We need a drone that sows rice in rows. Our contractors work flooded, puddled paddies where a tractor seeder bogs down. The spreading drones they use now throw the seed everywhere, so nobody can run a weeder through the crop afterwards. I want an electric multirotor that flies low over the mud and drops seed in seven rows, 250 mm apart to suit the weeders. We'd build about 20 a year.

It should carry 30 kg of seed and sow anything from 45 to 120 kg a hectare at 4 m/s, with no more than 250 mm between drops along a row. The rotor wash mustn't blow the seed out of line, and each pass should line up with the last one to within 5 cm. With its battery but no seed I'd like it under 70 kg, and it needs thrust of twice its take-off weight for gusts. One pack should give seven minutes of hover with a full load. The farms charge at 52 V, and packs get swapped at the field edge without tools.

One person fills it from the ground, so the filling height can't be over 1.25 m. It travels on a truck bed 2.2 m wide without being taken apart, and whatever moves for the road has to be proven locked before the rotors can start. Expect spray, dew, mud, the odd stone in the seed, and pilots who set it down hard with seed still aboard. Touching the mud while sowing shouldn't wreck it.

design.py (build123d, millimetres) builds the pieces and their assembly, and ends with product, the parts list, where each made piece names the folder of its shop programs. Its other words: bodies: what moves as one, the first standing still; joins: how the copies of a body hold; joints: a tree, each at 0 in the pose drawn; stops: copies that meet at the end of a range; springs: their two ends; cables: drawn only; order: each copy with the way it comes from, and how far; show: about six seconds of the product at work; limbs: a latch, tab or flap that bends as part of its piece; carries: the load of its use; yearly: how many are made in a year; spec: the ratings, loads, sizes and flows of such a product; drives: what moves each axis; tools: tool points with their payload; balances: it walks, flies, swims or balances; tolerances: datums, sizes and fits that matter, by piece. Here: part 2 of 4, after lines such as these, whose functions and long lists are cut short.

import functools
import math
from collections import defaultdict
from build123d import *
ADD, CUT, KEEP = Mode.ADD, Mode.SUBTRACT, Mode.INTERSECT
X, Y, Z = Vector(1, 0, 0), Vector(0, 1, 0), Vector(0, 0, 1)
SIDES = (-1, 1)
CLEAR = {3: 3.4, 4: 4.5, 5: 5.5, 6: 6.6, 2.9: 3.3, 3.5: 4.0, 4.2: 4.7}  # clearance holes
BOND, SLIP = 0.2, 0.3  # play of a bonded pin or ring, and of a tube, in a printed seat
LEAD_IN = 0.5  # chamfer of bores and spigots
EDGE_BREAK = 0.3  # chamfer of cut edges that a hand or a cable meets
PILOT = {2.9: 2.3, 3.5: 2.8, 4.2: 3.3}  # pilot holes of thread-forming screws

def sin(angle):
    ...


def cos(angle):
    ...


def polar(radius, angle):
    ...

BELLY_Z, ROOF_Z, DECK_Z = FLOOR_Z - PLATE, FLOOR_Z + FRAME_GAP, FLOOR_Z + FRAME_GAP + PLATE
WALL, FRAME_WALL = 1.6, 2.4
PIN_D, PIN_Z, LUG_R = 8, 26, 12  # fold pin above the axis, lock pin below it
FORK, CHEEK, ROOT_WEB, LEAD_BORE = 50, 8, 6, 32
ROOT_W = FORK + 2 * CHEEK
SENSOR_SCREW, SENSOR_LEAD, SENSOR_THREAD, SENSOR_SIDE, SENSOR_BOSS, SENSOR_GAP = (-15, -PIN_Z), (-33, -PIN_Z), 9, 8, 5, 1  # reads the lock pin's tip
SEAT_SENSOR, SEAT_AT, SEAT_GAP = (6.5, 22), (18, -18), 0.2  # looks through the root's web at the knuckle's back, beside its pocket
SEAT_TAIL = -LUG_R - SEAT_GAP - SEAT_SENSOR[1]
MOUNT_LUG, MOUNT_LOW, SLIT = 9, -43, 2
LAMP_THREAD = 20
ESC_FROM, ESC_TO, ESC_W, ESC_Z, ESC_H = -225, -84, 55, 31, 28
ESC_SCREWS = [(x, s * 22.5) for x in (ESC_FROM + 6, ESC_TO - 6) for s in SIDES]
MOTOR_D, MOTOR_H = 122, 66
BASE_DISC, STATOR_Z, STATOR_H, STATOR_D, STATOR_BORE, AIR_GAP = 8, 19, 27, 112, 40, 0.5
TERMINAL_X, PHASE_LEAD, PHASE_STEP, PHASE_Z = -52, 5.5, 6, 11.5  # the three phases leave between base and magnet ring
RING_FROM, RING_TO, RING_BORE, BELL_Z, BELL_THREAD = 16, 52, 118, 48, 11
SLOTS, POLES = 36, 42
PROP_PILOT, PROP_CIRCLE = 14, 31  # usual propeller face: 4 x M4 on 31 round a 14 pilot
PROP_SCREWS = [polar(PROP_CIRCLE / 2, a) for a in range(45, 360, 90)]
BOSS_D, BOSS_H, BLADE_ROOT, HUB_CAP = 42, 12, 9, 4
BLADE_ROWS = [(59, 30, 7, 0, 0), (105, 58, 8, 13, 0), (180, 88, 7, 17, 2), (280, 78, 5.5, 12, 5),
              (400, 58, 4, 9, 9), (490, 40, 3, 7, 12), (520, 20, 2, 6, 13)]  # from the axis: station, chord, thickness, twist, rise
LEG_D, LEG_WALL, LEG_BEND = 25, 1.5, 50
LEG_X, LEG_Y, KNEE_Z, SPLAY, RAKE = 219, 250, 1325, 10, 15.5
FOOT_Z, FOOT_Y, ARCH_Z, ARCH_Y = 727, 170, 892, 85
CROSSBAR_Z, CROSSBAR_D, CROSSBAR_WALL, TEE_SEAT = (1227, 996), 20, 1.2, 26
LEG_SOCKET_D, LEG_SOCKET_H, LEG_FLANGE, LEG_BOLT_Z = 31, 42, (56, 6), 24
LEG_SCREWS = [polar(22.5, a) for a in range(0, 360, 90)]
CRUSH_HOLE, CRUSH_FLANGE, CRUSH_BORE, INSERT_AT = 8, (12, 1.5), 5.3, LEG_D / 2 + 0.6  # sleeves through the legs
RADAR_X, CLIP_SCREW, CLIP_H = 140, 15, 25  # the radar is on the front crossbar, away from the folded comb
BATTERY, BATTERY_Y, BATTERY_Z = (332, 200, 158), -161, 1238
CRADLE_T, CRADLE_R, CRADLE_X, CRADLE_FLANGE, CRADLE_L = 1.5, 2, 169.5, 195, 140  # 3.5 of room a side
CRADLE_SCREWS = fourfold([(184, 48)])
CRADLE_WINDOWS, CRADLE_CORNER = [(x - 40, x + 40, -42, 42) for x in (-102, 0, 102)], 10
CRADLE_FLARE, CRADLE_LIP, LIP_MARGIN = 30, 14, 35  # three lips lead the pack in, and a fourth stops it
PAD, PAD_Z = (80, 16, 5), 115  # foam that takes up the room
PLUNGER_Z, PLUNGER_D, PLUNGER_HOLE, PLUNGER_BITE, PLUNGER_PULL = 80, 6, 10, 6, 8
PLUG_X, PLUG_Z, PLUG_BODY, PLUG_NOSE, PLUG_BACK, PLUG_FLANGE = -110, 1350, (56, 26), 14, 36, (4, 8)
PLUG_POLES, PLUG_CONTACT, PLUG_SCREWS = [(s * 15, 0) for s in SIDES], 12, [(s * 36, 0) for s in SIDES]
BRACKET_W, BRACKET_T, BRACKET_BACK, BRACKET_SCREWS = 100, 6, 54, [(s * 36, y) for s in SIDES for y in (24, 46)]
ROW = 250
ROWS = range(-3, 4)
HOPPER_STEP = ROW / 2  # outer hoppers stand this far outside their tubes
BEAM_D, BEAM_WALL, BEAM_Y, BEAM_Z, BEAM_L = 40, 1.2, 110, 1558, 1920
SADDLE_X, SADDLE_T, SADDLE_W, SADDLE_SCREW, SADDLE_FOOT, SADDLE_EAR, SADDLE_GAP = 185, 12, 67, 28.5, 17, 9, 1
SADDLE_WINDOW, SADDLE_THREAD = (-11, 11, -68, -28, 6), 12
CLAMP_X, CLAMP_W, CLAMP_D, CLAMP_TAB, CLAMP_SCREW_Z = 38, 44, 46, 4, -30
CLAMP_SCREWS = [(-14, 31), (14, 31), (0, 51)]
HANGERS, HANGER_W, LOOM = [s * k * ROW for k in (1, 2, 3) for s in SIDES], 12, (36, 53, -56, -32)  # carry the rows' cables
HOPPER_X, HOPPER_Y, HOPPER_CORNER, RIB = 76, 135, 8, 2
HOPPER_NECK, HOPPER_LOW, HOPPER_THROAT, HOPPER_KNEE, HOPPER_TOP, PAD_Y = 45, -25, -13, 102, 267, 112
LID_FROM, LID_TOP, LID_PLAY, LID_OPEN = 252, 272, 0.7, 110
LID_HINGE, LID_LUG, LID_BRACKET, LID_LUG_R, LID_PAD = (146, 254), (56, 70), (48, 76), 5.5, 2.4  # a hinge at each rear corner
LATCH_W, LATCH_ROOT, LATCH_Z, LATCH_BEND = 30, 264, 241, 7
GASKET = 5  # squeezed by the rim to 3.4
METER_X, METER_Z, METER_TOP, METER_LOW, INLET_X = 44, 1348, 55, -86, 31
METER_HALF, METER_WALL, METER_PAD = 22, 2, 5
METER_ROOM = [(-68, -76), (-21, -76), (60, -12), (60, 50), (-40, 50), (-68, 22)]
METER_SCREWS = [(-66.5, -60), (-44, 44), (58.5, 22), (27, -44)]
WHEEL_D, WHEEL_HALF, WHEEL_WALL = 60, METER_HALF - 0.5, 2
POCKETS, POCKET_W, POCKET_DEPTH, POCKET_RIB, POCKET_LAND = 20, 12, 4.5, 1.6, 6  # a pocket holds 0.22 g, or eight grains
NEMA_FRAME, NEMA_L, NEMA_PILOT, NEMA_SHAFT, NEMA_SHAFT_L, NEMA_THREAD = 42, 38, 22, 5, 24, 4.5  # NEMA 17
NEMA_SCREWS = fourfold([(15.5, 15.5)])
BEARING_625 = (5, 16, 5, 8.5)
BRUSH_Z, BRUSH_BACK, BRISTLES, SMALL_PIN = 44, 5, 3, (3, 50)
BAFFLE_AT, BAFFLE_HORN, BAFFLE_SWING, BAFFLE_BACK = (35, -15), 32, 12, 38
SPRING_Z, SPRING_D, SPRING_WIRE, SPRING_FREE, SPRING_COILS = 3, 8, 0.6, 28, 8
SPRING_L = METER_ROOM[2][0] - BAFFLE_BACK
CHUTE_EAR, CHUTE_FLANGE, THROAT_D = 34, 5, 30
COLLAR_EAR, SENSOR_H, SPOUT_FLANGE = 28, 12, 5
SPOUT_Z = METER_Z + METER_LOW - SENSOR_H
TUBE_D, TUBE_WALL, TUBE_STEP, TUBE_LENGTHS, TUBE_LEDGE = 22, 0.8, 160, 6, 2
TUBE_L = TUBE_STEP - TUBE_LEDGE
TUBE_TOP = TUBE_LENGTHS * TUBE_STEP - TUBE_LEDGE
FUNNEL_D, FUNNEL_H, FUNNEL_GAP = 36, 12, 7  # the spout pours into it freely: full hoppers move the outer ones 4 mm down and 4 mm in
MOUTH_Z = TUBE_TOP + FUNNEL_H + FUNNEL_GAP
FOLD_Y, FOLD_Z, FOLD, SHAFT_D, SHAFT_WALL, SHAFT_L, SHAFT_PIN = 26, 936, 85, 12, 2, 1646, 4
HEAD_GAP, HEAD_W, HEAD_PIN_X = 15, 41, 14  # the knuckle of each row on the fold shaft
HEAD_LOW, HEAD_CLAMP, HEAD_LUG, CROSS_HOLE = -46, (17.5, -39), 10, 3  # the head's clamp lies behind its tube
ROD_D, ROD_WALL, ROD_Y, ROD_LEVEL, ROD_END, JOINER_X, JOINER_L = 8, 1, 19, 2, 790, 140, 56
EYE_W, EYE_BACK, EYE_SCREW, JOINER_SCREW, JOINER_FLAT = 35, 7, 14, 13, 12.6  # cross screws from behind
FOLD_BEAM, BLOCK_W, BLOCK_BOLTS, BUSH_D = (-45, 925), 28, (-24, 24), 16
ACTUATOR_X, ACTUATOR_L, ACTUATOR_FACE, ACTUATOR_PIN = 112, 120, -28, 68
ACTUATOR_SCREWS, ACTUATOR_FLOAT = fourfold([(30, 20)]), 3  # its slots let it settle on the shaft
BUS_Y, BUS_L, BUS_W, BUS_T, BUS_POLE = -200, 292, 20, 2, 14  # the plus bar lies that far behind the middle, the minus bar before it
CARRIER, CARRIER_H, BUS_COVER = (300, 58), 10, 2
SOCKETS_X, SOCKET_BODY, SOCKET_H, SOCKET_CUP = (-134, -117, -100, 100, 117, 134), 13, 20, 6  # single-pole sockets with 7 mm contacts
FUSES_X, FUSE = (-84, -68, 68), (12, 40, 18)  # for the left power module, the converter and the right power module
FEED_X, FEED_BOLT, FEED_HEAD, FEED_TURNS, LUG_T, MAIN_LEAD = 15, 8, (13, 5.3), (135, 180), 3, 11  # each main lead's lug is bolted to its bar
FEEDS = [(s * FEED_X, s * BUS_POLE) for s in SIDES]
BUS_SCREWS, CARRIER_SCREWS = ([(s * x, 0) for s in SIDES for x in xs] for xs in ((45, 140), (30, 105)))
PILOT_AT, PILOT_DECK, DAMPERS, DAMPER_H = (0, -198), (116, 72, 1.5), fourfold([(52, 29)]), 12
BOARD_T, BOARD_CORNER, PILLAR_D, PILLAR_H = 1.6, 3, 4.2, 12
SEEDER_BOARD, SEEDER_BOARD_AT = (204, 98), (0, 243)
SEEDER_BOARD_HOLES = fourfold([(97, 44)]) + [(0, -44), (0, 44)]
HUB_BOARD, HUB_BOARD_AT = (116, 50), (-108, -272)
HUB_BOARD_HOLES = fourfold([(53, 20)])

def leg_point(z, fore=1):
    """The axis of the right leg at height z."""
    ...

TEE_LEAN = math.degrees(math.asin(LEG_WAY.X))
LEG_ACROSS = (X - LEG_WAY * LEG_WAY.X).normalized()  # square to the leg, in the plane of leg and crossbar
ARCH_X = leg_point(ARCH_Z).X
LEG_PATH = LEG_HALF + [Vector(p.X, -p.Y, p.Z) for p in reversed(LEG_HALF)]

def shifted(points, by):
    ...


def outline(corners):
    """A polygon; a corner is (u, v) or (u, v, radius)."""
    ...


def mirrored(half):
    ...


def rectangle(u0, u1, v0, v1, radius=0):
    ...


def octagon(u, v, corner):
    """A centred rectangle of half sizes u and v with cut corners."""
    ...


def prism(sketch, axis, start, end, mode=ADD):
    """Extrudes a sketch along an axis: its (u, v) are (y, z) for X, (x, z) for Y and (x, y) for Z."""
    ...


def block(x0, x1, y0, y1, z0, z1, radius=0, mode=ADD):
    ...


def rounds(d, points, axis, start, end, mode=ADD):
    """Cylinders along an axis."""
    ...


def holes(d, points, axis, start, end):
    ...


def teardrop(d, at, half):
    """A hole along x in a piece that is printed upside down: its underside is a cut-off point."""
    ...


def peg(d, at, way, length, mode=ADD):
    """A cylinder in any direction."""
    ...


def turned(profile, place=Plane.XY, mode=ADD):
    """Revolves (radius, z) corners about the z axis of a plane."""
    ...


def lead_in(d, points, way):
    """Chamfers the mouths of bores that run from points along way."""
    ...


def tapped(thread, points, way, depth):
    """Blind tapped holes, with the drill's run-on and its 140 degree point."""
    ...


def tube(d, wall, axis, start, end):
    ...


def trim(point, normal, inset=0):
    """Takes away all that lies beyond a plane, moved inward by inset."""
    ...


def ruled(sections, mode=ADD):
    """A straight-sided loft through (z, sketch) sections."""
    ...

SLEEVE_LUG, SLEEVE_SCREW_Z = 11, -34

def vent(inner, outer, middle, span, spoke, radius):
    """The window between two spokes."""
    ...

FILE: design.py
def make_hub_cap():
    """Spreads the grip of the four screws over the propeller's boss."""
    with BuildPart() as part:
        rounds(BOSS_D, [(0, 0)], "Z", 0, HUB_CAP)
        holes(PROP_PILOT, [(0, 0)], "Z", 0, HUB_CAP)
        holes(CLEAR[4], PROP_SCREWS, "Z", 0, HUB_CAP)
    return part.part


# ---------------------------------------------------------------- landing gear and battery cradle
def leg_holes():
    """Bolt holes of one leg: a diameter, a point on its axis and a direction."""
    found = [(CLEAR[5], Vector(LEG_X, s * LEG_Y, BELLY_Z - LEG_BOLT_Z), X) for s in SIDES]
    found += [(CRUSH_HOLE, leg_point(z, s), Vector(LEG_ACROSS.X, s * LEG_ACROSS.Y, LEG_ACROSS.Z)) for z in CROSSBAR_Z for s in SIDES]
    return found + [(CRUSH_HOLE, Vector(ARCH_X, y, ARCH_Z), Z) for y in BLOCK_BOLTS]


def make_leg():
    """One tube: two splayed legs, two feet and the arch between them."""
    with BuildPart() as part:
        with BuildLine() as path:
            FilletPolyline(*LEG_PATH, radius=LEG_BEND)
        with BuildSketch(Plane(LEG_PATH[0], z_dir=-Z)):
            Circle(LEG_D / 2)
            Circle(LEG_D / 2 - LEG_WALL, mode=CUT)
        sweep(path=path.wire())
        for d, at, way in leg_holes():
            peg(d, at - way * LEG_D, way, 2 * LEG_D, CUT)
    return part.part


CRUSH_L = LEG_D / 2 + INSERT_AT - 0.1
CRUSH_PROFILE = [(CRUSH_BORE / 2, -CRUSH_L), (CRUSH_HOLE / 2 - 0.35, -CRUSH_L), (CRUSH_HOLE / 2 - 0.05, 0.3 - CRUSH_L), (CRUSH_HOLE / 2 - 0.05, 0),
                 (CRUSH_FLANGE[0] / 2, 0), (CRUSH_FLANGE[0] / 2, CRUSH_FLANGE[1]), (CRUSH_BORE / 2, CRUSH_FLANGE[1])]


def make_crush_sleeve():
    """Nips the leg by 0.1 and then lands on the insert, so that the screw can't flatten the tube."""
    with BuildPart() as part:
        turned(CRUSH_PROFILE)
    return part.part


LEG_SOCKET_PROFILE = [(LEG_D / 2 + 0.05, 0), (LEG_FLANGE[0] / 2, 0), (LEG_FLANGE[0] / 2, -LEG_FLANGE[1]), (LEG_SOCKET_D / 2, -LEG_FLANGE[1], 1.5),
                      (LEG_SOCKET_D / 2, 0.5 - LEG_SOCKET_H), (LEG_SOCKET_D / 2 - 0.5, -LEG_SOCKET_H), (LEG_D / 2 + 0.55, -LEG_SOCKET_H), (LEG_D / 2 + 0.05, 0.5 - LEG_SOCKET_H)]


def make_leg_socket():
    with BuildPart() as part:
        turned(LEG_SOCKET_PROFILE)
        holes(4, LEG_SCREWS, "Z", -LEG_FLANGE[1], 0)
        holes(CLEAR[5], [(0, -LEG_BOLT_Z)], "X", -LEG_SOCKET_D, LEG_SOCKET_D)
    return part.part


TEE_BAR = Vector(cos(TEE_LEAN), 0, -sin(TEE_LEAN))


def make_tee():
    """A saddle on the leg (z) with a socket for the crossbar."""
    with BuildPart() as part:
        rounds(LEG_D + 7, [(0, 0)], "Z", -22, 22)
        peg(CROSSBAR_D + 6, (0, 0, 0), TEE_BAR, TEE_SEAT + 22)
        trim((0, 0, 0), -X)
        holes(LEG_D + 0.1, [(0, 0)], "Z", -25, 25)
        peg(CROSSBAR_D + SLIP, TEE_BAR * TEE_SEAT, TEE_BAR, 25, CUT)
        lead_in(CROSSBAR_D + SLIP, [TEE_BAR * (TEE_SEAT + 22)], -TEE_BAR)
        holes(6, [(0, 0)], "X", 0, TEE_SEAT - 2)
        holes(CRUSH_HOLE + SLIP, [(0, 0)], "X", 0, INSERT_AT)
    return part.part


CROSSBAR_HALF = [round(leg_point(z).X - TEE_SEAT - 0.2, 1) for z in CROSSBAR_Z]


def plain_tube(d, wall, half):
    with BuildPart() as part:
        tube(d, wall, "X", -half, half)
    return part.part


def make_upper_crossbar():
    return plain_tube(CROSSBAR_D, CROSSBAR_WALL, CROSSBAR_HALF[0])


def make_lower_crossbar():
    return plain_tube(CROSSBAR_D, CROSSBAR_WALL, CROSSBAR_HALF[1])


def make_bar_clip():
    """Draws a radar or camera against a crossbar (x); the unit lies under z = -10."""
    low = 1 - CROSSBAR_D / 2
    with BuildPart() as part:
        block(-36, 36, -21, 21, low, CLIP_H - CROSSBAR_D / 2, 5)
        holes(CROSSBAR_D, [(0, 0)], "X", -40, 40)
        block(-40, 40, -CROSSBAR_D / 2, CROSSBAR_D / 2, low, 0, mode=CUT)
        holes(CLEAR[4], [(0, s * CLIP_SCREW) for s in SIDES], "Z", low, CLIP_H)
        for s in SIDES:
            block(s * 22 - 12, s * 22 + 12, -25, 25, low, 8, mode=CUT)
    return part.part


CRADLE_H = BELLY_Z - BATTERY_Z


def brush_edges(part):
    """Breaks the edges that the laser leaves on both faces of the cradle's sheet."""
    rims = part.faces().filter_by(GeomType.PLANE).filter_by(lambda face: face.area < CRADLE_T * face.outer_wire().length / 2)
    chamfer(rims.edges().filter_by(lambda edge: abs(edge.length - CRADLE_T) > 0.01), EDGE_BREAK)


def cradle_lip(angle, length):
    """The sheet comes along +x, with one face on y = 0, and turns toward +y; the bend's middle is at z = 0."""
    inner, outer = CRADLE_R, CRADLE_R + CRADLE_T
    with BuildSketch() as sketch:
        with Locations((0, outer)):
            Circle(outer)
            Circle(inner, mode=CUT)
        add(Pos(0, outer) * outline([(0, 0), *(polar(2 * outer, share * angle - 90) for share in (0, 0.5, 1))]), mode=KEEP)
        add(Pos(0, outer) * Rot(0, 0, angle) * rectangle(0, CRADLE_LIP, -outer, -inner))
        add(rectangle(-outer, 0, 0, CRADLE_T))
    with BuildPart() as part:
        prism(sketch.sketch, "Z", -length / 2, length / 2)
        brush_edges(part)
    return part.part


def make_battery_cradle():
    """A hat section under the frame; z = 0 is the floor on which the pack slides in."""
    t, r, end, wide = CRADLE_T, CRADLE_R, CRADLE_L / 2, 2 * (CRADLE_X - LIP_MARGIN)
    outer = [(CRADLE_X + t, -t, r + t), (CRADLE_X + t, CRADLE_H - t, r), (CRADLE_FLANGE, CRADLE_H - t, 0)]
    inner = [(CRADLE_FLANGE, CRADLE_H, 0), (CRADLE_X, CRADLE_H, r + t), (CRADLE_X, 0, r)]
    with BuildPart() as part:
        prism(outline(mirrored(outer + inner)), "Y", -end, end)
        for window in CRADLE_WINDOWS:
            block(*window, -t, 0, CRADLE_CORNER, CUT)
        brush_edges(part)
        add(Plane((0, end, -t), x_dir=Y, z_dir=X) * cradle_lip(90, wide))
        add(Plane((0, -end, 0), x_dir=-Y, z_dir=X) * cradle_lip(CRADLE_FLARE, wide))
        for s in SIDES:
            add(Plane((s * CRADLE_X, -end, CRADLE_H / 2), x_dir=-Y, z_dir=Z * s) * cradle_lip(CRADLE_FLARE, CRADLE_H - 2 * LIP_MARGIN))
        holes(CLEAR[4], CRADLE_SCREWS, "Z", CRADLE_H - t, CRADLE_H)
        holes(PLUNGER_HOLE, [(0, PLUNGER_Z)], "X", -CRADLE_FLANGE, CRADLE_FLANGE)
    return part.part


def make_cradle_pad():
    with BuildPart() as part:
        block(-PAD[0] / 2, PAD[0] / 2, -PAD[1] / 2, PAD[1] / 2, 0, PAD[2], 6)
    return part.part


def plug_section(more=0):
    w, h = (size / 2 + more for size in PLUG_BODY)
    return rectangle(-w, w, -h, h, 6 + more)


def make_plug_bracket():
    """Hangs the battery plug under the frame; its origin is on the plug's axis, at the back of the pack"""
    w, face, low, top = BRACKET_W / 2, PLUG_FLANGE[1], -PLUG_BODY[1] / 2 - 8, BELLY_Z - PLUG_Z
    with BuildPart() as part:
        prism(outline([(face, low), (face + BRACKET_T, low), (BRACKET_BACK, top - BRACKET_T), (BRACKET_BACK, top), (face, top)]), "X", -w, w)
        block(3 - w, w - 3, face + BRACKET_T, BRACKET_BACK, low, top - BRACKET_T, mode=CUT)
        prism(plug_section(SLIP), "Y", face, face + BRACKET_T, CUT)
        holes(CLEAR[4], PLUG_SCREWS, "Y", face, face + BRACKET_T)
        holes(CLEAR[4], BRACKET_SCREWS, "Z", top - BRACKET_T, top)
    return part.part


# ---------------------------------------------------------------- seeder: beams and hoppers
def make_beam():
    return plain_tube(BEAM_D, BEAM_WALL, BEAM_L / 2)


SADDLE_H = BEAM_Z - DECK_Z
SADDLE_EARS = [(0, s * SADDLE_SCREW) for s in SIDES]


def saddle_profile():
    w, top = SADDLE_W / 2, -SADDLE_GAP / 2
    with BuildSketch() as sketch:
        add(outline([(w, top), (w, -20, 6), (SADDLE_FOOT + 6, -40, 6), (SADDLE_FOOT + 6, -SADDLE_H),
                     (-SADDLE_FOOT - 6, -SADDLE_H), (-SADDLE_FOOT - 6, -40, 6), (-w, -20, 6), (-w, top)]))
        Circle(BEAM_D / 2, mode=CUT)
        add(rectangle(*SADDLE_WINDOW), mode=CUT)
    return sketch.sketch


def make_beam_saddle():
    """Stands on the top plate; its origin is on the beam's axis"""
    with BuildPart() as part:
        prism(saddle_profile(), "X", -SADDLE_T / 2, SADDLE_T / 2)
        tapped(4, [(*p, -SADDLE_GAP / 2) for p in SADDLE_EARS], -Z, SADDLE_THREAD)
        tapped(4, [(0, s * SADDLE_FOOT, -SADDLE_H) for s in SIDES], Z, SADDLE_THREAD)
    return part.part


def saddle_cap_profile():
    with BuildSketch() as sketch:
        Circle(BEAM_D / 2 + 4)
        add(rectangle(-SADDLE_W / 2, SADDLE_W / 2, -BEAM_D, SADDLE_EAR))
        fillet(sketch.vertices().filter_by(lambda v: v.Y > 0 and abs(v.X) < SADDLE_SCREW), 3.2)
        add(rectangle(-SADDLE_W, SADDLE_W, -2 * BEAM_D, SADDLE_GAP / 2), mode=CUT)
        Circle(BEAM_D / 2, mode=CUT)
    return sketch.sketch


def make_saddle_cap():
    with BuildPart() as part:
        prism(saddle_cap_profile(), "X", -SADDLE_T / 2, SADDLE_T / 2)
        holes(CLEAR[4], SADDLE_EARS, "Z", 0, SADDLE_EAR)
    return part.part


def make_beam_clamp():
    """A slit ring on the beam (x), with a tab for the hopper on its +y side."""
    face, w = PAD_Y - BEAM_Y, CLAMP_W / 2
    with BuildPart() as part:
        rounds(CLAMP_D, [(0, 0)], "X", -w, w)
        prism(outline(mirrored([(w, 20), (w, 37), (3, 57)])), "Y", face, face + CLAMP_TAB)
        prism(outline(mirrored([(w - 3, -20), (4, CLAMP_SCREW_Z - 5)])), "Y", -SLEEVE_LUG, SLEEVE_LUG)
        holes(BEAM_D + SLIP, [(0, 0)], "X", -w, w)
        for s in SIDES:
            lead_in(BEAM_D + SLIP, [(s * w, 0, 0)], X * -s)
        block(-w, w, -SLIT / 2, SLIT / 2, -50, 0, mode=CUT)
        holes(CLEAR[2.9], CLAMP_SCREWS, "Y", face, face + CLAMP_TAB)
        holes(CLEAR[4.2], [(0, CLAMP_SCREW_Z)], "Y", 0, SLEEVE_LUG)
        holes(PILOT[4.2], [(0, CLAMP_SCREW_Z)], "Y", -SLEEVE_LUG, 0)
    return part.part


def make_loom_hanger():
    """A slit ring on the rear beam, with a hook into which the cables are laid."""
    (y0, y1, z0, z1), w = LOOM, HANGER_W / 2
    with BuildPart() as part:
        rounds(CLAMP_D, [(0, 0)], "X", -w, w)
        block(-w, w, -SLEEVE_LUG, SLEEVE_LUG, CLAMP_SCREW_Z - 6, -18)
        prism(outline([(14, -15), (20, -8), (y0 + 5, z1 + 2), (y0 - 2, z1 - 5)]), "X", -w, w)
        prism(rectangle(y0 - 3, y1 + 3, z0 - 3, z1 + 3, 6), "X", -w, w)
        prism(rectangle(*LOOM, 3), "X", -w, w, CUT)
        block(-w, w, y1 - 8, y1 - 3, z1 - 1, z1 + 4, mode=CUT)
        holes(BEAM_D + SLIP, [(0, 0)], "X", -w, w)
        block(-w, w, -SLIT / 2, SLIT / 2, -50, 0, mode=CUT)
        holes(CLEAR[4.2], [(0, CLAMP_SCREW_Z)], "Y", -SLEEVE_LUG, 0)
        holes(PILOT[4.2], [(0, CLAMP_SCREW_Z)], "Y", 0, SLEEVE_LUG)
    return part.part


HOPPER_SLOPE = (HOPPER_Y - HOPPER_NECK) / (HOPPER_KNEE - HOPPER_THROAT)
PAD_TOP = HOPPER_THROAT + (PAD_Y - HOPPER_NECK) / HOPPER_SLOPE
RIM_IN = 4.5


def hopper_room():
    """The seed space: an upright box that slopes to a slot between the beams."""
    x, y, lift, rim = HOPPER_X - WALL, HOPPER_Y - WALL, WALL * 0.35, HOPPER_TOP - RIM_IN
    with BuildPart() as part:
        ruled([(HOPPER_LOW, octagon(x, y, HOPPER_CORNER - 1)), (rim - 2, octagon(x, y, HOPPER_CORNER - 1)),
               (HOPPER_TOP, octagon(x - RIM_IN - 2, y - RIM_IN - 2, HOPPER_CORNER - 4))])
        prism(outline(mirrored([(HOPPER_NECK - WALL, HOPPER_LOW), (HOPPER_NECK - WALL, HOPPER_THROAT + lift),
                                (y + 5 * HOPPER_SLOPE, HOPPER_KNEE + lift + 5), (y + 5 * HOPPER_SLOPE, HOPPER_TOP)])), "X", -HOPPER_X, HOPPER_X, KEEP)
    return part.part


LID_X, LID_Y = HOPPER_X + LID_PLAY + WALL, HOPPER_Y + LID_PLAY + WALL


def lid_seat(along):
    """A point of the hinge's heel, on which the pad of the open lid lies."""
    reach = LID_HINGE[0] - LID_Y - LID_PAD
    (ny, nz), (ty, tz) = polar(reach, 180 - LID_OPEN), polar(along, 90 - LID_OPEN)
    return LID_HINGE[0] + ny + ty, LID_HINGE[1] + nz + tz

def make_hopper():
    x, y, pad_low, rim = HOPPER_X, HOPPER_Y, CLAMP_D / 2, HOPPER_TOP - RIM_IN
    slope_y = HOPPER_NECK + (pad_low - HOPPER_THROAT) * HOPPER_SLOPE
    hinge_y, hinge_z = LID_HINGE
    with BuildPart() as part:
        ruled([(HOPPER_LOW, octagon(x, y, HOPPER_CORNER)), (rim, octagon(x, y, HOPPER_CORNER)),
               (HOPPER_TOP, octagon(x - RIM_IN, y - RIM_IN, HOPPER_CORNER - 2.6))])
        prism(outline(mirrored([(HOPPER_NECK, HOPPER_LOW), (HOPPER_NECK, HOPPER_THROAT), (slope_y, pad_low), (PAD_Y, pad_low), (PAD_Y, PAD_TOP),
                                (y + 5 * HOPPER_SLOPE, HOPPER_KNEE + 5), (y + 5 * HOPPER_SLOPE, HOPPER_TOP)])), "X", -x, x, KEEP)
        # The pads for the clamps are hollow from below, with a rib behind each screw.
        screws = [(s * CLAMP_X + u, v) for s in SIDES for u, v in CLAMP_SCREWS]
        apex = PAD_TOP - (WALL + 5) / HOPPER_SLOPE
        for s in SIDES:
            with BuildPart(mode=CUT):
                prism(outline([(s * (slope_y + 3), pad_low), (s * (PAD_Y - WALL), pad_low),
                               (s * (PAD_Y - WALL), apex), (s * (PAD_Y - WALL - 2), apex)]), "X", WALL - x, x - WALL)
                for u, _ in screws:
                    block(u - 3.5, u + 3.5, s * (PAD_Y - 11), s * PAD_Y, pad_low, PAD_TOP, mode=CUT)
            holes(PILOT[2.9], screws, "Y", *sorted((s * (PAD_Y - 10), s * PAD_Y)))
        # Ribs frame the panels of all four sides.
        top = LID_FROM - 2
        for s in SIDES:
            for u in (-40, 40):
                prism(outline([(s * (y - 1), HOPPER_KNEE), (s * (y + RIB), HOPPER_KNEE + 6), (s * (y + RIB), top - 3), (s * (y - 1), top + 1)]), "X", u - 4, u + 4)
            prism(outline([(s * (y - 1), HOPPER_KNEE + 3), (s * (y + RIB), HOPPER_KNEE + 7), (s * (y + RIB), HOPPER_KNEE + 13), (s * (y - 1), HOPPER_KNEE + 17)]), "X", -40, 40)
            for v, width, low in ((-116, 14, HOPPER_KNEE - 10), (0, 14, 10), (116, 14, HOPPER_KNEE - 10)):
                prism(outline([(s * (x - 1), low), (s * (x + RIB), low + 4), (s * (x + RIB), top - 3), (s * (x - 1), top + 1)]), "Y", v - width / 2, v + width / 2)
            prism(outline([(s * (x - 1), HOPPER_KNEE - 4), (s * (x + RIB), HOPPER_KNEE), (s * (x + RIB), HOPPER_KNEE + 6), (s * (x - 1), HOPPER_KNEE + 10)]), "Y", -116, 116)
        # Catch for the latch, and two forked brackets whose heels lead the open lid's load into the side walls
        prism(outline([(1 - y, LATCH_Z), (-y - 2.6, LATCH_Z), (-y - 2.6, LATCH_Z + 1.3), (1 - y, LATCH_Z + 6.5)]), "X", -8, 8)
        heel, root, under = lid_seat(12.5), y - HOPPER_CORNER - 1, hinge_z - LID_LUG_R - 1
        for s in SIDES:
            ends = sorted(s * u for u in LID_BRACKET)
            with BuildPart():
                prism(outline([(root, hinge_z - 50), (y, hinge_z - 50), (heel[0], heel[1] - 12), heel, lid_seat(8.5), (hinge_y, hinge_z + 2),
                               (hinge_y - LID_LUG_R, under), (root, under)]), "X", *ends)
                rounds(2 * LID_LUG_R, [LID_HINGE], "X", *ends)
                block(*sorted((s * (LID_LUG[0] - SLIP), s * (LID_LUG[1] + SLIP))), root, heel[0] + 1, under, HOPPER_TOP, mode=CUT)
        teardrop(4 + SLIP, LID_HINGE, x)
        add(hopper_room(), mode=CUT)
    return part.part


def make_hopper_lid():
    edge = 5
    with BuildPart() as part:
        ruled([(LID_FROM, octagon(LID_X, LID_Y, 9)), (LID_TOP - edge, octagon(LID_X, LID_Y, 9)), (LID_TOP, octagon(LID_X - edge, LID_Y - edge, 6))])
        pad = LID_Y + LID_PAD
        for s in SIDES:
            ends = sorted(s * u for u in LID_LUG)
            block(*sorted(s * u for u in LID_BRACKET), LID_Y - 9, pad, LID_FROM, LID_TOP - edge)
            prism(outline([(pad, LID_FROM), LID_HINGE, (LID_HINGE[0] + 3.5, LID_HINGE[1] + 4), (pad, LID_TOP - edge)]), "X", *ends)
            rounds(2 * LID_LUG_R, [LID_HINGE], "X", *ends)
        x, y = LID_X - WALL, LID_Y - WALL
        ruled([(LID_FROM, octagon(x, y, 8)), (LID_TOP - edge - 0.7, octagon(x, y, 8)), (LID_TOP - WALL, octagon(x - 4.1, y - 4.1, 5.6))], CUT)
        holes(4 + SLIP, [LID_HINGE], "X", -LID_X, LID_X)
        # The latch: a tab between two slits, with a window for the catch and a lip for the finger.
        prism(outline([(-LID_Y, LID_FROM), (-y, LID_FROM), (-y, LATCH_Z - 4), (-LID_Y - 4, LATCH_Z - 10), (-LID_Y - 5.2, LATCH_Z - 9), (-LID_Y, LATCH_Z - 3.4)]),
              "X", -LATCH_W / 2, LATCH_W / 2)
        prism(rectangle(-9, 9, LATCH_Z - 0.1, LATCH_Z + 6), "Y", -LID_Y - 1, 1 - y, CUT)
        for s in SIDES:
            block(s * LATCH_W / 2, s * (LATCH_W / 2 + 1), -LID_Y - 1, 1 - y, LID_FROM, LATCH_ROOT, mode=CUT)
    return part.part


def gasket_outline():
    with BuildSketch() as sketch:
        add(octagon(HOPPER_X - RIM_IN, HOPPER_Y - RIM_IN, 5.4))
        add(octagon(HOPPER_X - RIM_IN - 5, HOPPER_Y - RIM_IN - 5, 3), mode=CUT)
    return sketch.sketch


def make_lid_gasket():
    with BuildPart() as part:
        prism(gasket_outline(), "Z", 0, GASKET)
    return part.part


CHUTE_Z = METER_Z + METER_TOP
CHUTE_NECK = (26, METER_HALF)  # half sizes of the passage into the meter


def chute(step, neck):
    """From the hopper's slot to the meter's inlet; z = 0 is the meter's top, and the hopper stands step along x."""
    seat, top = BEAM_Z + HOPPER_LOW - CHUTE_Z, BEAM_Z + HOPPER_THROAT - CHUTE_Z - 2

    def low(more):
        return rectangle(-CHUTE_NECK[0] - more, CHUTE_NECK[0] + more, -CHUTE_NECK[1] - more, CHUTE_NECK[1] + more)

    def high(more):
        return rectangle(step - HOPPER_X - more, step + HOPPER_X + more, -HOPPER_NECK - more, HOPPER_NECK + more)

    with BuildPart() as part:
        ruled([(0, low(2)), (neck, low(2)), (seat - 3, high(WALL)), (top, high(WALL))])
        block(-44, 44, -CHUTE_EAR - 8, CHUTE_EAR + 8, 0, CHUTE_FLANGE - 2, 8)
        rounds(9, [(0, s * CHUTE_EAR) for s in SIDES], "Z", 0, 13)
        ruled([(0, low(0)), (neck + 0.5, low(0)), (seat - 3, high(-WALL)), (seat, high(-WALL))], CUT)
        prism(high(BOND), "Z", seat, top, CUT)
        holes(PILOT[3.5], [(0, s * CHUTE_EAR) for s in SIDES], "Z", 0, 11.5)
    return part.part


def make_chute():
    return chute(HOPPER_STEP - METER_X - INLET_X, 28)


def make_centre_chute():
    """The centre hopper stands over its own tube, so this chute steps out by what the meter steps back"""
    return chute(-METER_X - INLET_X, 10)


# ---------------------------------------------------------------- seeder: meters
def meter_outline():
    with BuildSketch() as sketch:
        add(outline(METER_ROOM))
        offset(amount=METER_WALL)
        with Locations(*METER_SCREWS):
            Circle(4)
    return sketch.sketch


def baffle_point(u, v, swing=0):
    """A point given from the baffle's pin, with the baffle swung outward."""
    return BAFFLE_AT[0] + u * cos(swing) + v * sin(swing), BAFFLE_AT[1] + v * cos(swing) - u * sin(swing)


BAFFLE_PIN_Y = METER_HALF + METER_PAD - 2 - SMALL_PIN[1]
COLLAR_EARS = [(s * COLLAR_EAR, 0) for s in SIDES]


def collar_outline():
    with BuildSketch() as sketch:
        Circle(23)
        SlotCenterToCenter(2 * COLLAR_EAR, 15)
    return sketch.sketch


def brush_section(play=0):
    """The brush wipes each pocket level, 0.2 above the wheel."""
    back, tuft, tips = (BRUSH_BACK + play) / 2, (BRISTLES + play) / 2, WHEEL_D / 2 + 0.2
    return outline(mirrored([(tuft, tips), (tuft, BRUSH_Z - play / 2), (back, BRUSH_Z - play / 2), (back, BRUSH_Z + BRUSH_BACK + play / 2)]))


def make_meter_housing():
    back, wall_x, roof, floor = METER_HALF + METER_WALL, METER_ROOM[2][0], METER_ROOM[3][1], METER_ROOM[0][1]
    stop = baffle_point(0, BAFFLE_HORN, BAFFLE_SWING)[0]
    horn_x, horn_z = baffle_point(-3, BAFFLE_HORN)
    with BuildPart() as part:
        prism(meter_outline(), "Y", -METER_HALF, back)
        prism(octagon(NEMA_FRAME / 2 + 1, NEMA_FRAME / 2 + 1, 3), "Y", back, METER_HALF + METER_PAD)
        rounds(9, [BAFFLE_AT], "Y", back, METER_HALF + METER_PAD)
        block(INLET_X - 44, INLET_X + 44, -CHUTE_EAR - 8, CHUTE_EAR + 8, roof + METER_WALL, METER_TOP, 8)
        prism(Pos(-METER_X, 0) * collar_outline(), "Z", METER_LOW, floor - METER_WALL)
        with BuildSketch() as room:
            add(outline(METER_ROOM))
            with Locations(*METER_SCREWS):
                Circle(4, mode=CUT)
            # A T-slot over the wheel holds the brush; the filling slope carries both stops of the baffle.
            add(rectangle(CHUTE_NECK[0] - INLET_X, INLET_X - CHUTE_NECK[0], BRUSH_Z - 2, roof), mode=CUT)
            add(brush_section(SLIP))
            add(outline([(horn_x - 2.5, horn_z - 2.6), (horn_x, horn_z - 2.6), (horn_x, horn_z + 1), (stop, horn_z + 1), (stop, horn_z - 3),
                         (stop + 2.5, horn_z - 3), (stop + 2.5, horn_z + 12), (wall_x, roof - 4), (wall_x, roof), (wall_x - 1, roof), (horn_x - 2.5, horn_z + 2)]), mode=CUT)
        prism(room.sketch, "Y", -METER_HALF, METER_HALF, CUT)
        block(INLET_X - CHUTE_NECK[0], INLET_X + CHUTE_NECK[0], -METER_HALF, METER_HALF, roof - 2, METER_TOP, mode=CUT)
        turned([(0, METER_LOW), (THROAT_D / 2, METER_LOW), (METER_HALF - 1, floor), (0, floor)], Plane((-METER_X, 0, 0)), CUT)
        peg(SPRING_D - 2 * SPRING_WIRE - 0.6, (wall_x, 0, SPRING_Z), -X, 3)
        holes(NEMA_PILOT + SLIP, [(0, 0)], "Y", METER_HALF, METER_HALF + METER_PAD)
        holes(CLEAR[3], NEMA_SCREWS, "Y", METER_HALF, METER_HALF + METER_PAD)
        holes(6.4, NEMA_SCREWS, "Y", METER_HALF, METER_HALF + 2)
        holes(SMALL_PIN[0] + BOND, [BAFFLE_AT], "Y", METER_HALF, BAFFLE_PIN_Y + SMALL_PIN[1])
        holes(PILOT[2.9], METER_SCREWS, "Y", -METER_HALF, 11 - METER_HALF)
        holes(CLEAR[3.5], [(INLET_X, s * CHUTE_EAR) for s in SIDES], "Z", roof, METER_TOP)
        holes(PILOT[3.5], shifted(COLLAR_EARS, (-METER_X, 0)), "Z", METER_LOW, floor - 1)
    return part.part


METER_BEARING_Y, METER_SEAT = -METER_HALF - 1, BEARING_625[1] + 0.03  # bored, for retaining compound


def make_meter_cover():
    outer, seat = -METER_HALF - METER_WALL, METER_BEARING_Y - BEARING_625[2]
    with BuildPart() as part:
        prism(meter_outline(), "Y", outer, -METER_HALF)
        trim((0, 0, METER_ROOM[3][1] + METER_WALL - 0.3), Z)
        trim((0, 0, METER_ROOM[0][1] - METER_WALL + 0.3), -Z)
        rounds(BEARING_625[1] + 6, [(0, 0)], "Y", seat - 2.5, outer)
        rounds(9, [BAFFLE_AT], "Y", BAFFLE_PIN_Y - 2, outer)
        holes(METER_SEAT, [(0, 0)], "Y", seat, -METER_HALF)
        lead_in(METER_SEAT, [(0, -METER_HALF, 0)], -Y)
        holes(13, [(0, 0)], "Y", seat - 1, seat)
        holes(SMALL_PIN[0] + SLIP, [BAFFLE_AT], "Y", BAFFLE_PIN_Y - 0.5, -METER_HALF)
        holes(CLEAR[2.9], METER_SCREWS, "Y", outer, -METER_HALF)
    return part.part


AXLE_L, AXLE_Y = 20, METER_BEARING_Y - BEARING_625[2]
NEMA_TIP = METER_HALF + METER_PAD - NEMA_SHAFT_L


def make_meter_wheel():
    """Two rings of pockets, half a pocket apart. A turn gives 8.9 g: at 4 m/s, 30 r/min sows 45 kg a hectare, a pocket every 0.2 m."""
    r, core = WHEEL_D / 2, WHEEL_D / 2 - POCKET_DEPTH
    with BuildPart() as part:
        rounds(WHEEL_D, [(0, 0)], "Y", -WHEEL_HALF, WHEEL_HALF)
        for ring, start in enumerate((-POCKET_LAND / 2 - POCKET_W, POCKET_LAND / 2)):
            with BuildSketch() as pockets:
                Circle(r + 1)
                Circle(core, mode=CUT)
                with PolarLocations(r, POCKETS, start_angle=ring * 180 / POCKETS):
                    Rectangle(2 * POCKET_DEPTH + 2, POCKET_RIB, mode=CUT)
            prism(pockets.sketch, "Y", start, start + POCKET_W, CUT)
        for middle in range(0, 360, 72):
            prism(vent(6, core - WHEEL_WALL, middle, 72, WHEEL_WALL, 2), "Y", -WHEEL_HALF, WHEEL_HALF, CUT)
        rounds(8, [(0, 0)], "Y", METER_BEARING_Y, -WHEEL_HALF)
        holes(BEARING_625[0] + BOND, [(0, 0)], "Y", METER_BEARING_Y, AXLE_Y + AXLE_L)
        prism(flatted_shaft(BOND), "Y", NEMA_TIP, WHEEL_HALF, CUT)
        lead_in(NEMA_SHAFT + BOND, [(0, WHEEL_HALF, 0)], -Y)
    return part.part


def flatted_shaft(play=0):
    """The 5 mm shaft of a NEMA 17 motor, 4.5 over its flat."""
    with BuildSketch() as sketch:
        Circle((NEMA_SHAFT + play) / 2)
        add(rectangle(-5, 5, 2 + play / 2, 5), mode=CUT)
    return sketch.sketch


def make_baffle():
    """The floor of the seed chamber. It gives way to a grain that has wedged in a pocket, and lets a stone out when the wheel is reversed."""
    half, (px, pz) = METER_HALF - 0.4, BAFFLE_AT
    with BuildSketch() as side:
        add(outline([(26, -12), (px, pz - 3), (BAFFLE_BACK, pz), (BAFFLE_BACK, SPRING_Z + 6), (px, SPRING_Z + 9), baffle_point(0, BAFFLE_HORN),
                     baffle_point(-3, BAFFLE_HORN), baffle_point(-3, BAFFLE_HORN - 3.8), (26, 11.5)]))
        with Locations(BAFFLE_AT):
            Circle(4.2)
            Circle((SMALL_PIN[0] + SLIP) / 2, mode=CUT)
        Circle(WHEEL_D / 2 + 0.5, mode=CUT)
    with BuildPart() as part:
        prism(side.sketch, "Y", -half, half)
        peg(SPRING_D - 2 * SPRING_WIRE - 0.6, (BAFFLE_BACK, 0, SPRING_Z), X, 3)
    return part.part


def make_baffle_spring():
    with BuildPart() as part:
        tube(SPRING_D, SPRING_WIRE, "Z", 0, SPRING_L)
    return part.part


# ---------------------------------------------------------------- seeder: spouts and the folding comb
def make_spout():
    """A tapered tube under each meter; z = 0 is its outlet, which hangs free over the funnel of a tube head."""
    high = SPOUT_Z - MOUTH_Z
    with BuildPart() as part:
        turned([(0, 0), (12, 0), (14, 10), (20, high - SPOUT_FLANGE), (0, high - SPOUT_FLANGE)])
        prism(collar_outline(), "Z", high - SPOUT_FLANGE, high)
        turned([(0, 0), (10, 0), (12, 10), (18, high - 25), (THROAT_D / 2 + 1, high), (0, high)], mode=CUT)
        holes(CLEAR[3.5], COLLAR_EARS, "Z", high - SPOUT_FLANGE, high)
    return part.part


def make_tube_head():
    """Clamps a string of tubes under a funnel, and is screwed to the fold shaft; z = 0 is the shaft's axis."""
    top, mouth = TUBE_TOP - FOLD_Z, FUNNEL_D / 2
    rim = top + FUNNEL_H
    with BuildPart() as part:
        turned([(0, HEAD_LOW), (13, HEAD_LOW), (15, -24), (15, top), (mouth + 1.5, rim), (mouth, rim), (TUBE_D / 2 - TUBE_WALL, top + 1), (TUBE_D / 2 - TUBE_WALL, top), (0, top)])
        prism(rectangle(4, HEAD_CLAMP[0] + 5, HEAD_CLAMP[1] - 6, HEAD_CLAMP[1] + 6, 4), "X", -HEAD_LUG, HEAD_LUG)
        with BuildSketch() as cheek:
            add(outline([(0, -26), (FOLD_Y, -11), (FOLD_Y, 11), (0, 14)]))
            add(rectangle(FOLD_Y - 11, FOLD_Y + 11, -11, 11, 8))
        for s in SIDES:
            prism(cheek.sketch, "X", *sorted((s * HEAD_GAP / 2, s * HEAD_W / 2)))
        holes(TUBE_D + SLIP, [(0, 0)], "Z", HEAD_LOW, top)
        holes(SHAFT_D + SLIP, [(FOLD_Y, 0)], "X", -HEAD_W, HEAD_W)
        lead_in(TUBE_D + SLIP, [(0, 0, HEAD_LOW)], Z)
        lead_in(SHAFT_D + SLIP, [(HEAD_W / 2, FOLD_Y, 0)], -X)
        holes(CLEAR[2.9], [(s * HEAD_PIN_X, 0) for s in SIDES], "Y", FOLD_Y, FOLD_Y + 11)
        holes(PILOT[2.9], [(s * HEAD_PIN_X, 0) for s in SIDES], "Y", FOLD_Y - 16, FOLD_Y)
        block(-SLIT / 2, SLIT / 2, 0, FOLD_Y, HEAD_LOW, -16, mode=CUT)
        holes(CLEAR[3.5], [HEAD_CLAMP], "X", 0, HEAD_LUG)
        holes(PILOT[3.5], [HEAD_CLAMP], "X", -HEAD_LUG, 0)
    return part.part


def make_seed_tube():
    with BuildPart() as part:
        tube(TUBE_D, TUBE_WALL, "Z", 0, TUBE_L)
    return part.part


def coupler(eye):
    with BuildPart() as part:
        turned([(0, -14), (12.5, -14), (13, -7), (17, -4), (17, 4), (13, 7), (12.5, 14), (0, 14)])
        if eye:
            prism(outline([(0, -4), (ROD_Y - 7, -7), (ROD_Y + EYE_BACK, -7, 4), (ROD_Y + EYE_BACK, 7, 4), (ROD_Y - 7, 7), (0, 4)]), "X", -EYE_W / 2, EYE_W / 2)
            holes(ROD_D + SLIP, [(ROD_Y, 0)], "X", -EYE_W, EYE_W)
            holes(CLEAR[2.9], [(EYE_SCREW, 0)], "Y", ROD_Y, ROD_Y + EYE_BACK)
            holes(PILOT[2.9], [(EYE_SCREW, 0)], "Y", ROD_Y - 14, ROD_Y)
        holes(TUBE_D - 2 * TUBE_WALL, [(0, 0)], "Z", -14, 14)
        for s in SIDES:
            peg(TUBE_D + SLIP, (0, 0, s * TUBE_LEDGE / 2), Z * s, 14, CUT)
            lead_in(TUBE_D + SLIP, [(0, 0, s * 14)], Z * -s)
    return part.part


def make_coupler():
    return coupler(False)


def make_rod_coupler():
    return coupler(True)


LONG_ROD, SHORT_ROD = (-ROD_END, JOINER_X - 1), (JOINER_X + 1, ROD_END)
EYE_SCREWS, JOINER_SCREWS = [row * ROW + EYE_SCREW for row in ROWS], [JOINER_X + s * JOINER_SCREW for s in SIDES]


def rod_holes(start, end):
    return [x for x in EYE_SCREWS + JOINER_SCREWS if start < x < end]


def tie_rod(start, end):
    with BuildPart() as part:
        tube(ROD_D, ROD_WALL, "X", start, end)
        holes(CROSS_HOLE, [(x, 0) for x in rod_holes(start, end)], "Y", -ROD_D, ROD_D)
    return part.part


def make_long_tie_rod():
    return tie_rod(*LONG_ROD)


def make_short_tie_rod():
    return tie_rod(*SHORT_ROD)


def make_rod_joiner():
    half = [(7, JOINER_L / 2), (7, 17), (13, 16), (13, 10), (9, 9), (9, 4), (12, 3)]
    with BuildPart() as part:
        turned([((ROD_D + SLIP) / 2, JOINER_L / 2), *half, *[(r, -z) for r, z in reversed(half)], ((ROD_D + SLIP) / 2, -JOINER_L / 2)], Plane.YZ)
        trim((0, JOINER_FLAT, 0), Y)
        holes(CLEAR[2.9], [(s * JOINER_SCREW, 0) for s in SIDES], "Y", 0, JOINER_FLAT)
        holes(PILOT[2.9], [(s * JOINER_SCREW, 0) for s in SIDES], "Y", -JOINER_L, 0)
    return part.part


HEAD_SCREWS, DRIVE_PIN_X, DRIVE_PIN_BORE = [row * ROW + s * HEAD_PIN_X for row in ROWS for s in SIDES], ACTUATOR_X + ACTUATOR_PIN, SHAFT_PIN - 0.02


def make_fold_shaft():
    with BuildPart() as part:
        tube(SHAFT_D, SHAFT_WALL, "X", -SHAFT_L / 2, SHAFT_L / 2)
        chamfer(part.edges().filter_by(GeomType.CIRCLE).group_by(SortBy.RADIUS)[-1], LEAD_IN)
        holes(CROSS_HOLE, [(x, 0) for x in HEAD_SCREWS], "Y", -SHAFT_D, SHAFT_D)
        holes(DRIVE_PIN_BORE, [(DRIVE_PIN_X, 0)], "Y", -SHAFT_D, SHAFT_D)
    return part.part


def make_pivot_block():
    """Sits on the arch of a skid (y), and carries the fold shaft's bush and the fold beam."""
    beam, shaft = (FOLD_BEAM[0], FOLD_BEAM[1] - ARCH_Z), (FOLD_Y, FOLD_Z - ARCH_Z)
    with BuildPart() as part:
        prism(outline([(-40, 3), (40, 3), (40, shaft[1] + 14, 13), (12, shaft[1] + 14, 13), (-4, 26, 8), (-22, 26, 6), (-30, beam[1] + 17, 12),
                       (-62, beam[1] + 17, 16), (-62, 16, 8)]), "X", -BLOCK_W / 2, BLOCK_W / 2)
        holes(LEG_D, [(0, 0)], "Y", -70, 70)
        holes(LEG_D + SLIP, [beam], "X", -BLOCK_W, BLOCK_W)
        holes(BUSH_D, [shaft], "X", -BLOCK_W, BLOCK_W)
        for s in SIDES:
            lead_in(LEG_D + SLIP, [(s * BLOCK_W / 2, *beam)], X * -s)
            lead_in(BUSH_D, [(s * BLOCK_W / 2, *shaft)], X * -s)
        holes(6, [(0, y) for y in BLOCK_BOLTS], "Z", 0, LEG_D / 2 + 11.5)
        holes(CRUSH_HOLE + SLIP, [(0, y) for y in BLOCK_BOLTS], "Z", 0, INSERT_AT)
    return part.part


BUSH_FLANGE = math.floor(ARCH_X - BLOCK_W / 2 - ROW - HEAD_W / 2 - 0.3)  # fills the gap to the next tube head, which so keeps the bush in
BUSH_PROFILE = [(SHAFT_D / 2 + 0.1, BUSH_FLANGE), (10, BUSH_FLANGE), (10, 0), (BUSH_D / 2 + 0.04, 0), (BUSH_D / 2 + 0.04, 1 - BLOCK_W), (BUSH_D / 2 - 0.4, -BLOCK_W), (SHAFT_D / 2 + 0.1, -BLOCK_W)]


def make_pivot_bush():
    with BuildPart() as part:
        turned(BUSH_PROFILE)
    return part.part


FOLD_BEAM_HALF = round(ARCH_X + BLOCK_W / 2)


def make_fold_beam():
    return plain_tube(LEG_D, LEG_WALL, FOLD_BEAM_HALF)


def make_actuator_bracket():
    """The actuator's torque arm; its origin is on the fold beam's axis. It is bonded, like the pivot blocks, with a mandrel through the bushes."""
    face = ACTUATOR_FACE - FOLD_BEAM[0]
    with BuildPart() as part:
        prism(rectangle(-40, 40, -28, 28, 7), "Y", face - 6, face)
        rounds(LEG_D + 7, [(0, 0)], "X", -22, 22)
        block(-22, 22, 0, face - 1, -16, 16)
        holes(LEG_D + SLIP, [(0, 0)], "X", -45, 45)
        with BuildSketch() as slots:
            with Locations(*ACTUATOR_SCREWS):
                SlotCenterToCenter(ACTUATOR_FLOAT, CLEAR[5], rotation=90)
        prism(slots.sketch, "Y", 0, face, CUT)
    return part.part


# ---------------------------------------------------------------- electrics
def make_bus_carrier():
    """Each bar lies in a groove of its own, with 8 mm of wall between the poles; a pocket holds the head of each feed bolt."""
    (x, y), bed = (size / 2 for size in CARRIER), CARRIER_H - BUS_T
    with BuildPart() as part:
        block(-x, x, -y, y, 0, CARRIER_H, 5)
        for at in FEEDS:
            pole, half = at[1], (BUS_W + SLIP) / 2
            block(-BUS_L / 2 - SLIP, BUS_L / 2 + SLIP, pole - half, pole + half, bed, CARRIER_H, 2, CUT)
            for s in SIDES:
                block(*sorted((s * 2 * FEED_X, s * (BUS_L / 2 - 3))), pole - half + 2, pole + half - 2, 2, bed, 3, CUT)
            prism(Pos(*at) * hexagon(FEED_HEAD[0] + SLIP), "Z", bed - FEED_HEAD[1] - BOND, bed, CUT)
        holes(PILOT[2.9], BUS_SCREWS, "Z", 1, CARRIER_H)
        holes(PILOT[3.5], CARRIER_SCREWS, "Z", 0, CARRIER_H - 1.5)
    return part.part


def make_bus_bar():
    """One pole of the 52 V supply, 40 square millimetres, fed by a bolted lug near its middle."""
    with BuildPart() as part:
        block(-BUS_L / 2, BUS_L / 2, BUS_POLE - BUS_W / 2, BUS_POLE + BUS_W / 2, 0, BUS_T, 2)
        holes(SOCKET_CUP + 0.2, [(x, BUS_POLE) for x in SOCKETS_X], "Z", 0, BUS_T)
        holes(FEED_BOLT + 0.4, [FEEDS[1]], "Z", 0, BUS_T)
    return part.part


def make_bus_cover():
    """Screwed down on sealant, it shuts both bars in; only sockets, fuse holders and lugs stand through it."""
    x, y = (size / 2 for size in CARRIER)
    with BuildPart() as part:
        block(-x, x, -y, y, 0, BUS_COVER, 5)
        holes(SOCKET_BODY + 0.4, [(u, s * BUS_POLE) for u in SOCKETS_X for s in SIDES], "Z", 0, BUS_COVER)
        for u in FUSES_X:
            block(u - FUSE[0] / 2 - 0.2, u + FUSE[0] / 2 + 0.2, -FUSE[1] / 2 - 0.2, FUSE[1] / 2 + 0.2, 0, BUS_COVER, 2, CUT)
        holes(24, FEEDS, "Z", 0, BUS_COVER)
        holes(CLEAR[2.9], BUS_SCREWS, "Z", 0, BUS_COVER)
    return part.part


def flat_piece(size, thick, radius, d, points):
    with BuildPart() as part:
        block(-size[0] / 2, size[0] / 2, -size[1] / 2, size[1] / 2, 0, thick, radius)
        holes(d, points, "Z", 0, thick)
    return part.part


def make_pilot_deck():
    return flat_piece(PILOT_DECK, PILOT_DECK[2], 6, CLEAR[3], DAMPERS)


def make_seeder_board():
    return flat_piece(SEEDER_BOARD, BOARD_T, BOARD_CORNER, 3.2, SEEDER_BOARD_HOLES)


def make_bus_hub():
    return flat_piece(HUB_BOARD, BOARD_T, BOARD_CORNER, 3.2, HUB_BOARD_HOLES)


# ---------------------------------------------------------------- bought parts
CAP_HEADS = {3: (5.5, 3, 2.5), 4: (7, 4, 3), 5: (8.5, 5, 4), 6: (10, 6, 5)}  # diameter, height, key
BUTTON_HEADS = {3: (5.7, 1.65, 2), 4: (7.6, 2.2, 2.5), 5: (9.5, 2.75, 3)}
PAN_HEADS = {2.9: (5.5, 2.4), 3.5: (6.6, 2.9), 4.2: (8, 3.5)}
LOCK_NUTS = {4: (7, 3.2, 5), 5: (8, 4.7, 6.2), 8: (13, 6.8, 9.2)}  # across flats, hexagon, height
WASHERS = {5: (5.3, 10, 0, 1), 8: (8.4, 16, 0, 1.6)}  # bore, outside, faces


def hexagon(across):
    with BuildSketch() as sketch:
        RegularPolygon(across / 2, 6, major_radius=False)
    return sketch.sketch


def screw_size(name):
    return tuple(float(v) for v in name.split()[1].lstrip("M").split("x"))


def make_screw(name):
    """ISO4762, ISO7380 or TAPPING, by its name in the parts list."""
    d, length = screw_size(name)
    r = d / 2
    with BuildPart() as part:
        if name.startswith("TAPPING"):
            head, high = PAN_HEADS[d]
            turned([(0, -length), (0.1 * d, -length), (r, 0.8 * d - length), (r, 0), (head / 2, 0), (head / 2, 0.58 * high), (0.33 * head, high), (0, high)])
            for u, v in ((0.25 * head, 0.3), (0.3, 0.25 * head)):
                block(-u, u, -v, v, 0.5 * high, high, mode=CUT)
        else:
            button = name.startswith("ISO7380")
            head, high, key = (BUTTON_HEADS if button else CAP_HEADS)[d]
            crown = [(head / 2, 0.15 * high), (0.45 * head, 0.4 * high), (0.6 * key + 0.1, high)] if button else [(head / 2, 0.9 * high), (0.45 * head, high)]
            turned([(0, -length), (0.38 * d, -length), (r, 0.12 * d - length), (r, 0), (head / 2, 0), *crown, (0, high)])
            prism(hexagon(key), "Z", 0.45 * high, high, CUT)
    return part.part


def make_hexagon_bolt(d, length, across, high):
    with BuildPart() as part:
        turned([(0, -length), (0.42 * d, -length), (d / 2, 0.08 * d - length), (d / 2, 0), (0, 0)])
        prism(hexagon(across), "Z", 0, high)
    return part.part


def make_nut(d, across, high, collar=0):
    with BuildPart() as part:
        prism(hexagon(across), "Z", 0, high)
        if collar:
            rounds(0.9 * across, [(0, 0)], "Z", high, collar)
        holes(d, [(0, 0)], "Z", 0, max(high, collar))
    return part.part


def make_ring(bore, outside, start, end):
    """Inserts, pillars, washers and dampers."""
    with BuildPart() as part:
        tube(outside, (outside - bore) / 2, "Z", start, end)
    return part.part


def make_bearing_ring(size, outer):
    bore, outside, width, shoulder = size
    return make_ring(shoulder + 0.1, outside, 0, width) if outer else make_ring(bore, shoulder, 0, width)


def make_dowel(d, length):
    with BuildPart() as part:
        turned([(0, 0), (0.4 * d, 0), (d / 2, d / 10), (d / 2, length - d / 10), (0.4 * d, length), (0, length)])
    return part.part


PIN_R = PIN_D / 2 - 0.03


def make_fold_pin():
    groove = -ROOT_W - 0.2
    with BuildPart() as part:
        turned([(0, 3), (6, 3), (7, 2), (7, 0), (PIN_R, 0), (PIN_R, groove), (3, groove), (3, groove - 0.75), (PIN_R, groove - 0.75),
                (PIN_R, groove - 3), (PIN_R - 0.8, groove - 4), (0, groove - 4)])
    return part.part


def make_e_clip():
    with BuildPart() as part:
        tube(12, 3, "Z", 0, 0.7)
        prism(outline([(0, -2.6), (7, -2.6), (7, 2.6), (0, 2.6)]), "Z", 0, 0.7, CUT)
    return part.part


def make_lock_pin():
    with BuildPart() as part:
        turned([(0, 24), (3, 24), (3, 20), (9, 20), (10, 17), (5, 12), (5, 4), (7, 3), (7, 0), (PIN_R, 0), (PIN_R, -ROOT_W - 6), (3, -ROOT_W - 8), (0, -ROOT_W - 8)])
    return part.part


def make_lock_sensor():
    """Lies on a root's cheek and faces the stainless lock pin; the boss of its lead plugs the hole in the cheek and keeps it from turning."""
    cheek = -ROOT_W / 2
    with BuildPart() as part:
        prism(rectangle(SENSOR_LEAD[0] - SENSOR_SIDE / 2, -PIN_D / 2 - SENSOR_GAP, -PIN_Z - SENSOR_SIDE / 2, -PIN_Z + SENSOR_SIDE / 2, 1), "Y", cheek - SENSOR_SIDE, cheek)
        rounds(SENSOR_BOSS - 0.1, [SENSOR_LEAD], "Y", cheek, cheek + CHEEK + 1)
        holes(CLEAR[3], [SENSOR_SCREW], "Y", cheek - SENSOR_SIDE, cheek)
    return part.part


def make_seat_sensor():
    """Bonded into a root's web; it sees the knuckle only when the arm is down, and never the lock pin."""
    with BuildPart() as part:
        rounds(SEAT_SENSOR[0], [SEAT_AT], "X", SEAT_TAIL, -LUG_R - SEAT_GAP)
    return part.part


def make_stator():
    """Wound lamination stack, with the terminal block of its three phases."""
    with BuildPart() as part:
        with BuildSketch() as stack:
            Circle(STATOR_D / 2)
            with PolarLocations(STATOR_D / 2, SLOTS):
                Rectangle(6, 2.5, mode=CUT)
            with PolarLocations(29, 6):
                Circle(5, mode=CUT)
        prism(stack.sketch, "Z", STATOR_Z, STATOR_Z + STATOR_H)
        turned([(37, STATOR_Z - 5, 3), (51.5, STATOR_Z - 5, 3), (51.5, STATOR_Z + STATOR_H + 5, 3), (37, STATOR_Z + STATOR_H + 5, 3)])
        block(TERMINAL_X, -41, -1.5 * PHASE_STEP, 1.5 * PHASE_STEP, PHASE_Z - PHASE_STEP / 2, STATOR_Z)
        holes(STATOR_BORE, [(0, 0)], "Z", STATOR_Z, STATOR_Z + STATOR_H)
    return part.part


def make_magnet_ring():
    with BuildPart() as part:
        tube(MOTOR_D, (MOTOR_D - RING_BORE) / 2, "Z", RING_FROM, RING_TO)
        with BuildSketch() as magnets:
            with PolarLocations(STATOR_D / 2 + AIR_GAP + 2, POLES):
                Rectangle(4, 7)
        prism(magnets.sketch, "Z", STATOR_Z, STATOR_Z + STATOR_H)
    return part.part

def make_propeller(hand):
    """Both blades in one piece; hand 1 turns anticlockwise seen from above."""
    middle = BOSS_H / 2
    with BuildPart() as blade:
        for x, chord, thick, twist, rise in BLADE_ROWS:
            with BuildSketch(Plane((x, 0, middle + rise), x_dir=(0, cos(twist), hand * sin(twist)), z_dir=X)):
                with Locations((-hand * 0.12 * (chord - BLADE_ROWS[0][1]), 0)):
                    Ellipse(chord / 2, thick / 2)
        loft()
    with BuildPart() as part:
        rounds(BOSS_D, [(0, 0)], "Z", 0, BOSS_H)
        prism(outline(mirrored_v([(-69, 12), (-57, 18), (57, 18), (69, 12)])), "Z", middle - BLADE_ROOT / 2, middle + BLADE_ROOT / 2)
        add([Rot(0, 0, turn) * blade.part for turn in (0, 180)])
        holes(PROP_PILOT, [(0, 0)], "Z", 0, BOSS_H)
        holes(CLEAR[4], PROP_SCREWS, "Z", 0, BOSS_H)
    return part.part


def mirrored_v(half):
    return half + [(u, -v) for u, v in reversed(half)]


ESC_EAR = 4


def make_controller():
    with BuildPart() as part:
        prism(outline([(ESC_FROM, ESC_Z), (ESC_TO, ESC_Z), (ESC_TO, ESC_Z + ESC_H - 4, 6), (ESC_TO - 40, ESC_Z + ESC_H, 20), (ESC_FROM + 14, ESC_Z + ESC_H, 10),
                       (ESC_FROM, ESC_Z + ESC_H - 14, 6)]), "Y", -ESC_W / 2, ESC_W / 2)
        for y in range(-18, 19, 6):
            block(ESC_FROM + 24, ESC_TO - 16, y - 1.5, y + 1.5, ESC_Z + ESC_H - 9, ESC_Z + ESC_H, mode=CUT)
        for x, y in ESC_SCREWS:
            block(x - 7, x + 7, y - 6, y + 6, ESC_Z + ESC_EAR, ESC_Z + ESC_H, 3, CUT)
        holes(CLEAR[2.9], ESC_SCREWS, "Z", ESC_Z, ESC_Z + ESC_EAR)
    return part.part


def make_lamp():
    with BuildPart() as part:
        turned([(0, -8), (LAMP_THREAD / 2, -8), (LAMP_THREAD / 2, 0), (24, 0), (24, 12), (22, 12), (20, 30, 15), (0, 30)])
    return part.part


def make_stepper():
    face = METER_HALF + METER_PAD
    with BuildPart() as part:
        prism(octagon(NEMA_FRAME / 2, NEMA_FRAME / 2, 4), "Y", face, face + NEMA_L)
        rounds(NEMA_PILOT, [(0, 0)], "Y", face - 2, face)
        block(-8, 8, face + NEMA_L - 10, face + NEMA_L, 0, NEMA_FRAME / 2 + 6)
        holes(3, NEMA_SCREWS, "Y", face, face + NEMA_THREAD)
        holes(NEMA_SHAFT + 0.1, [(0, 0)], "Y", face - 2, face + NEMA_L - 4)
    return part.part
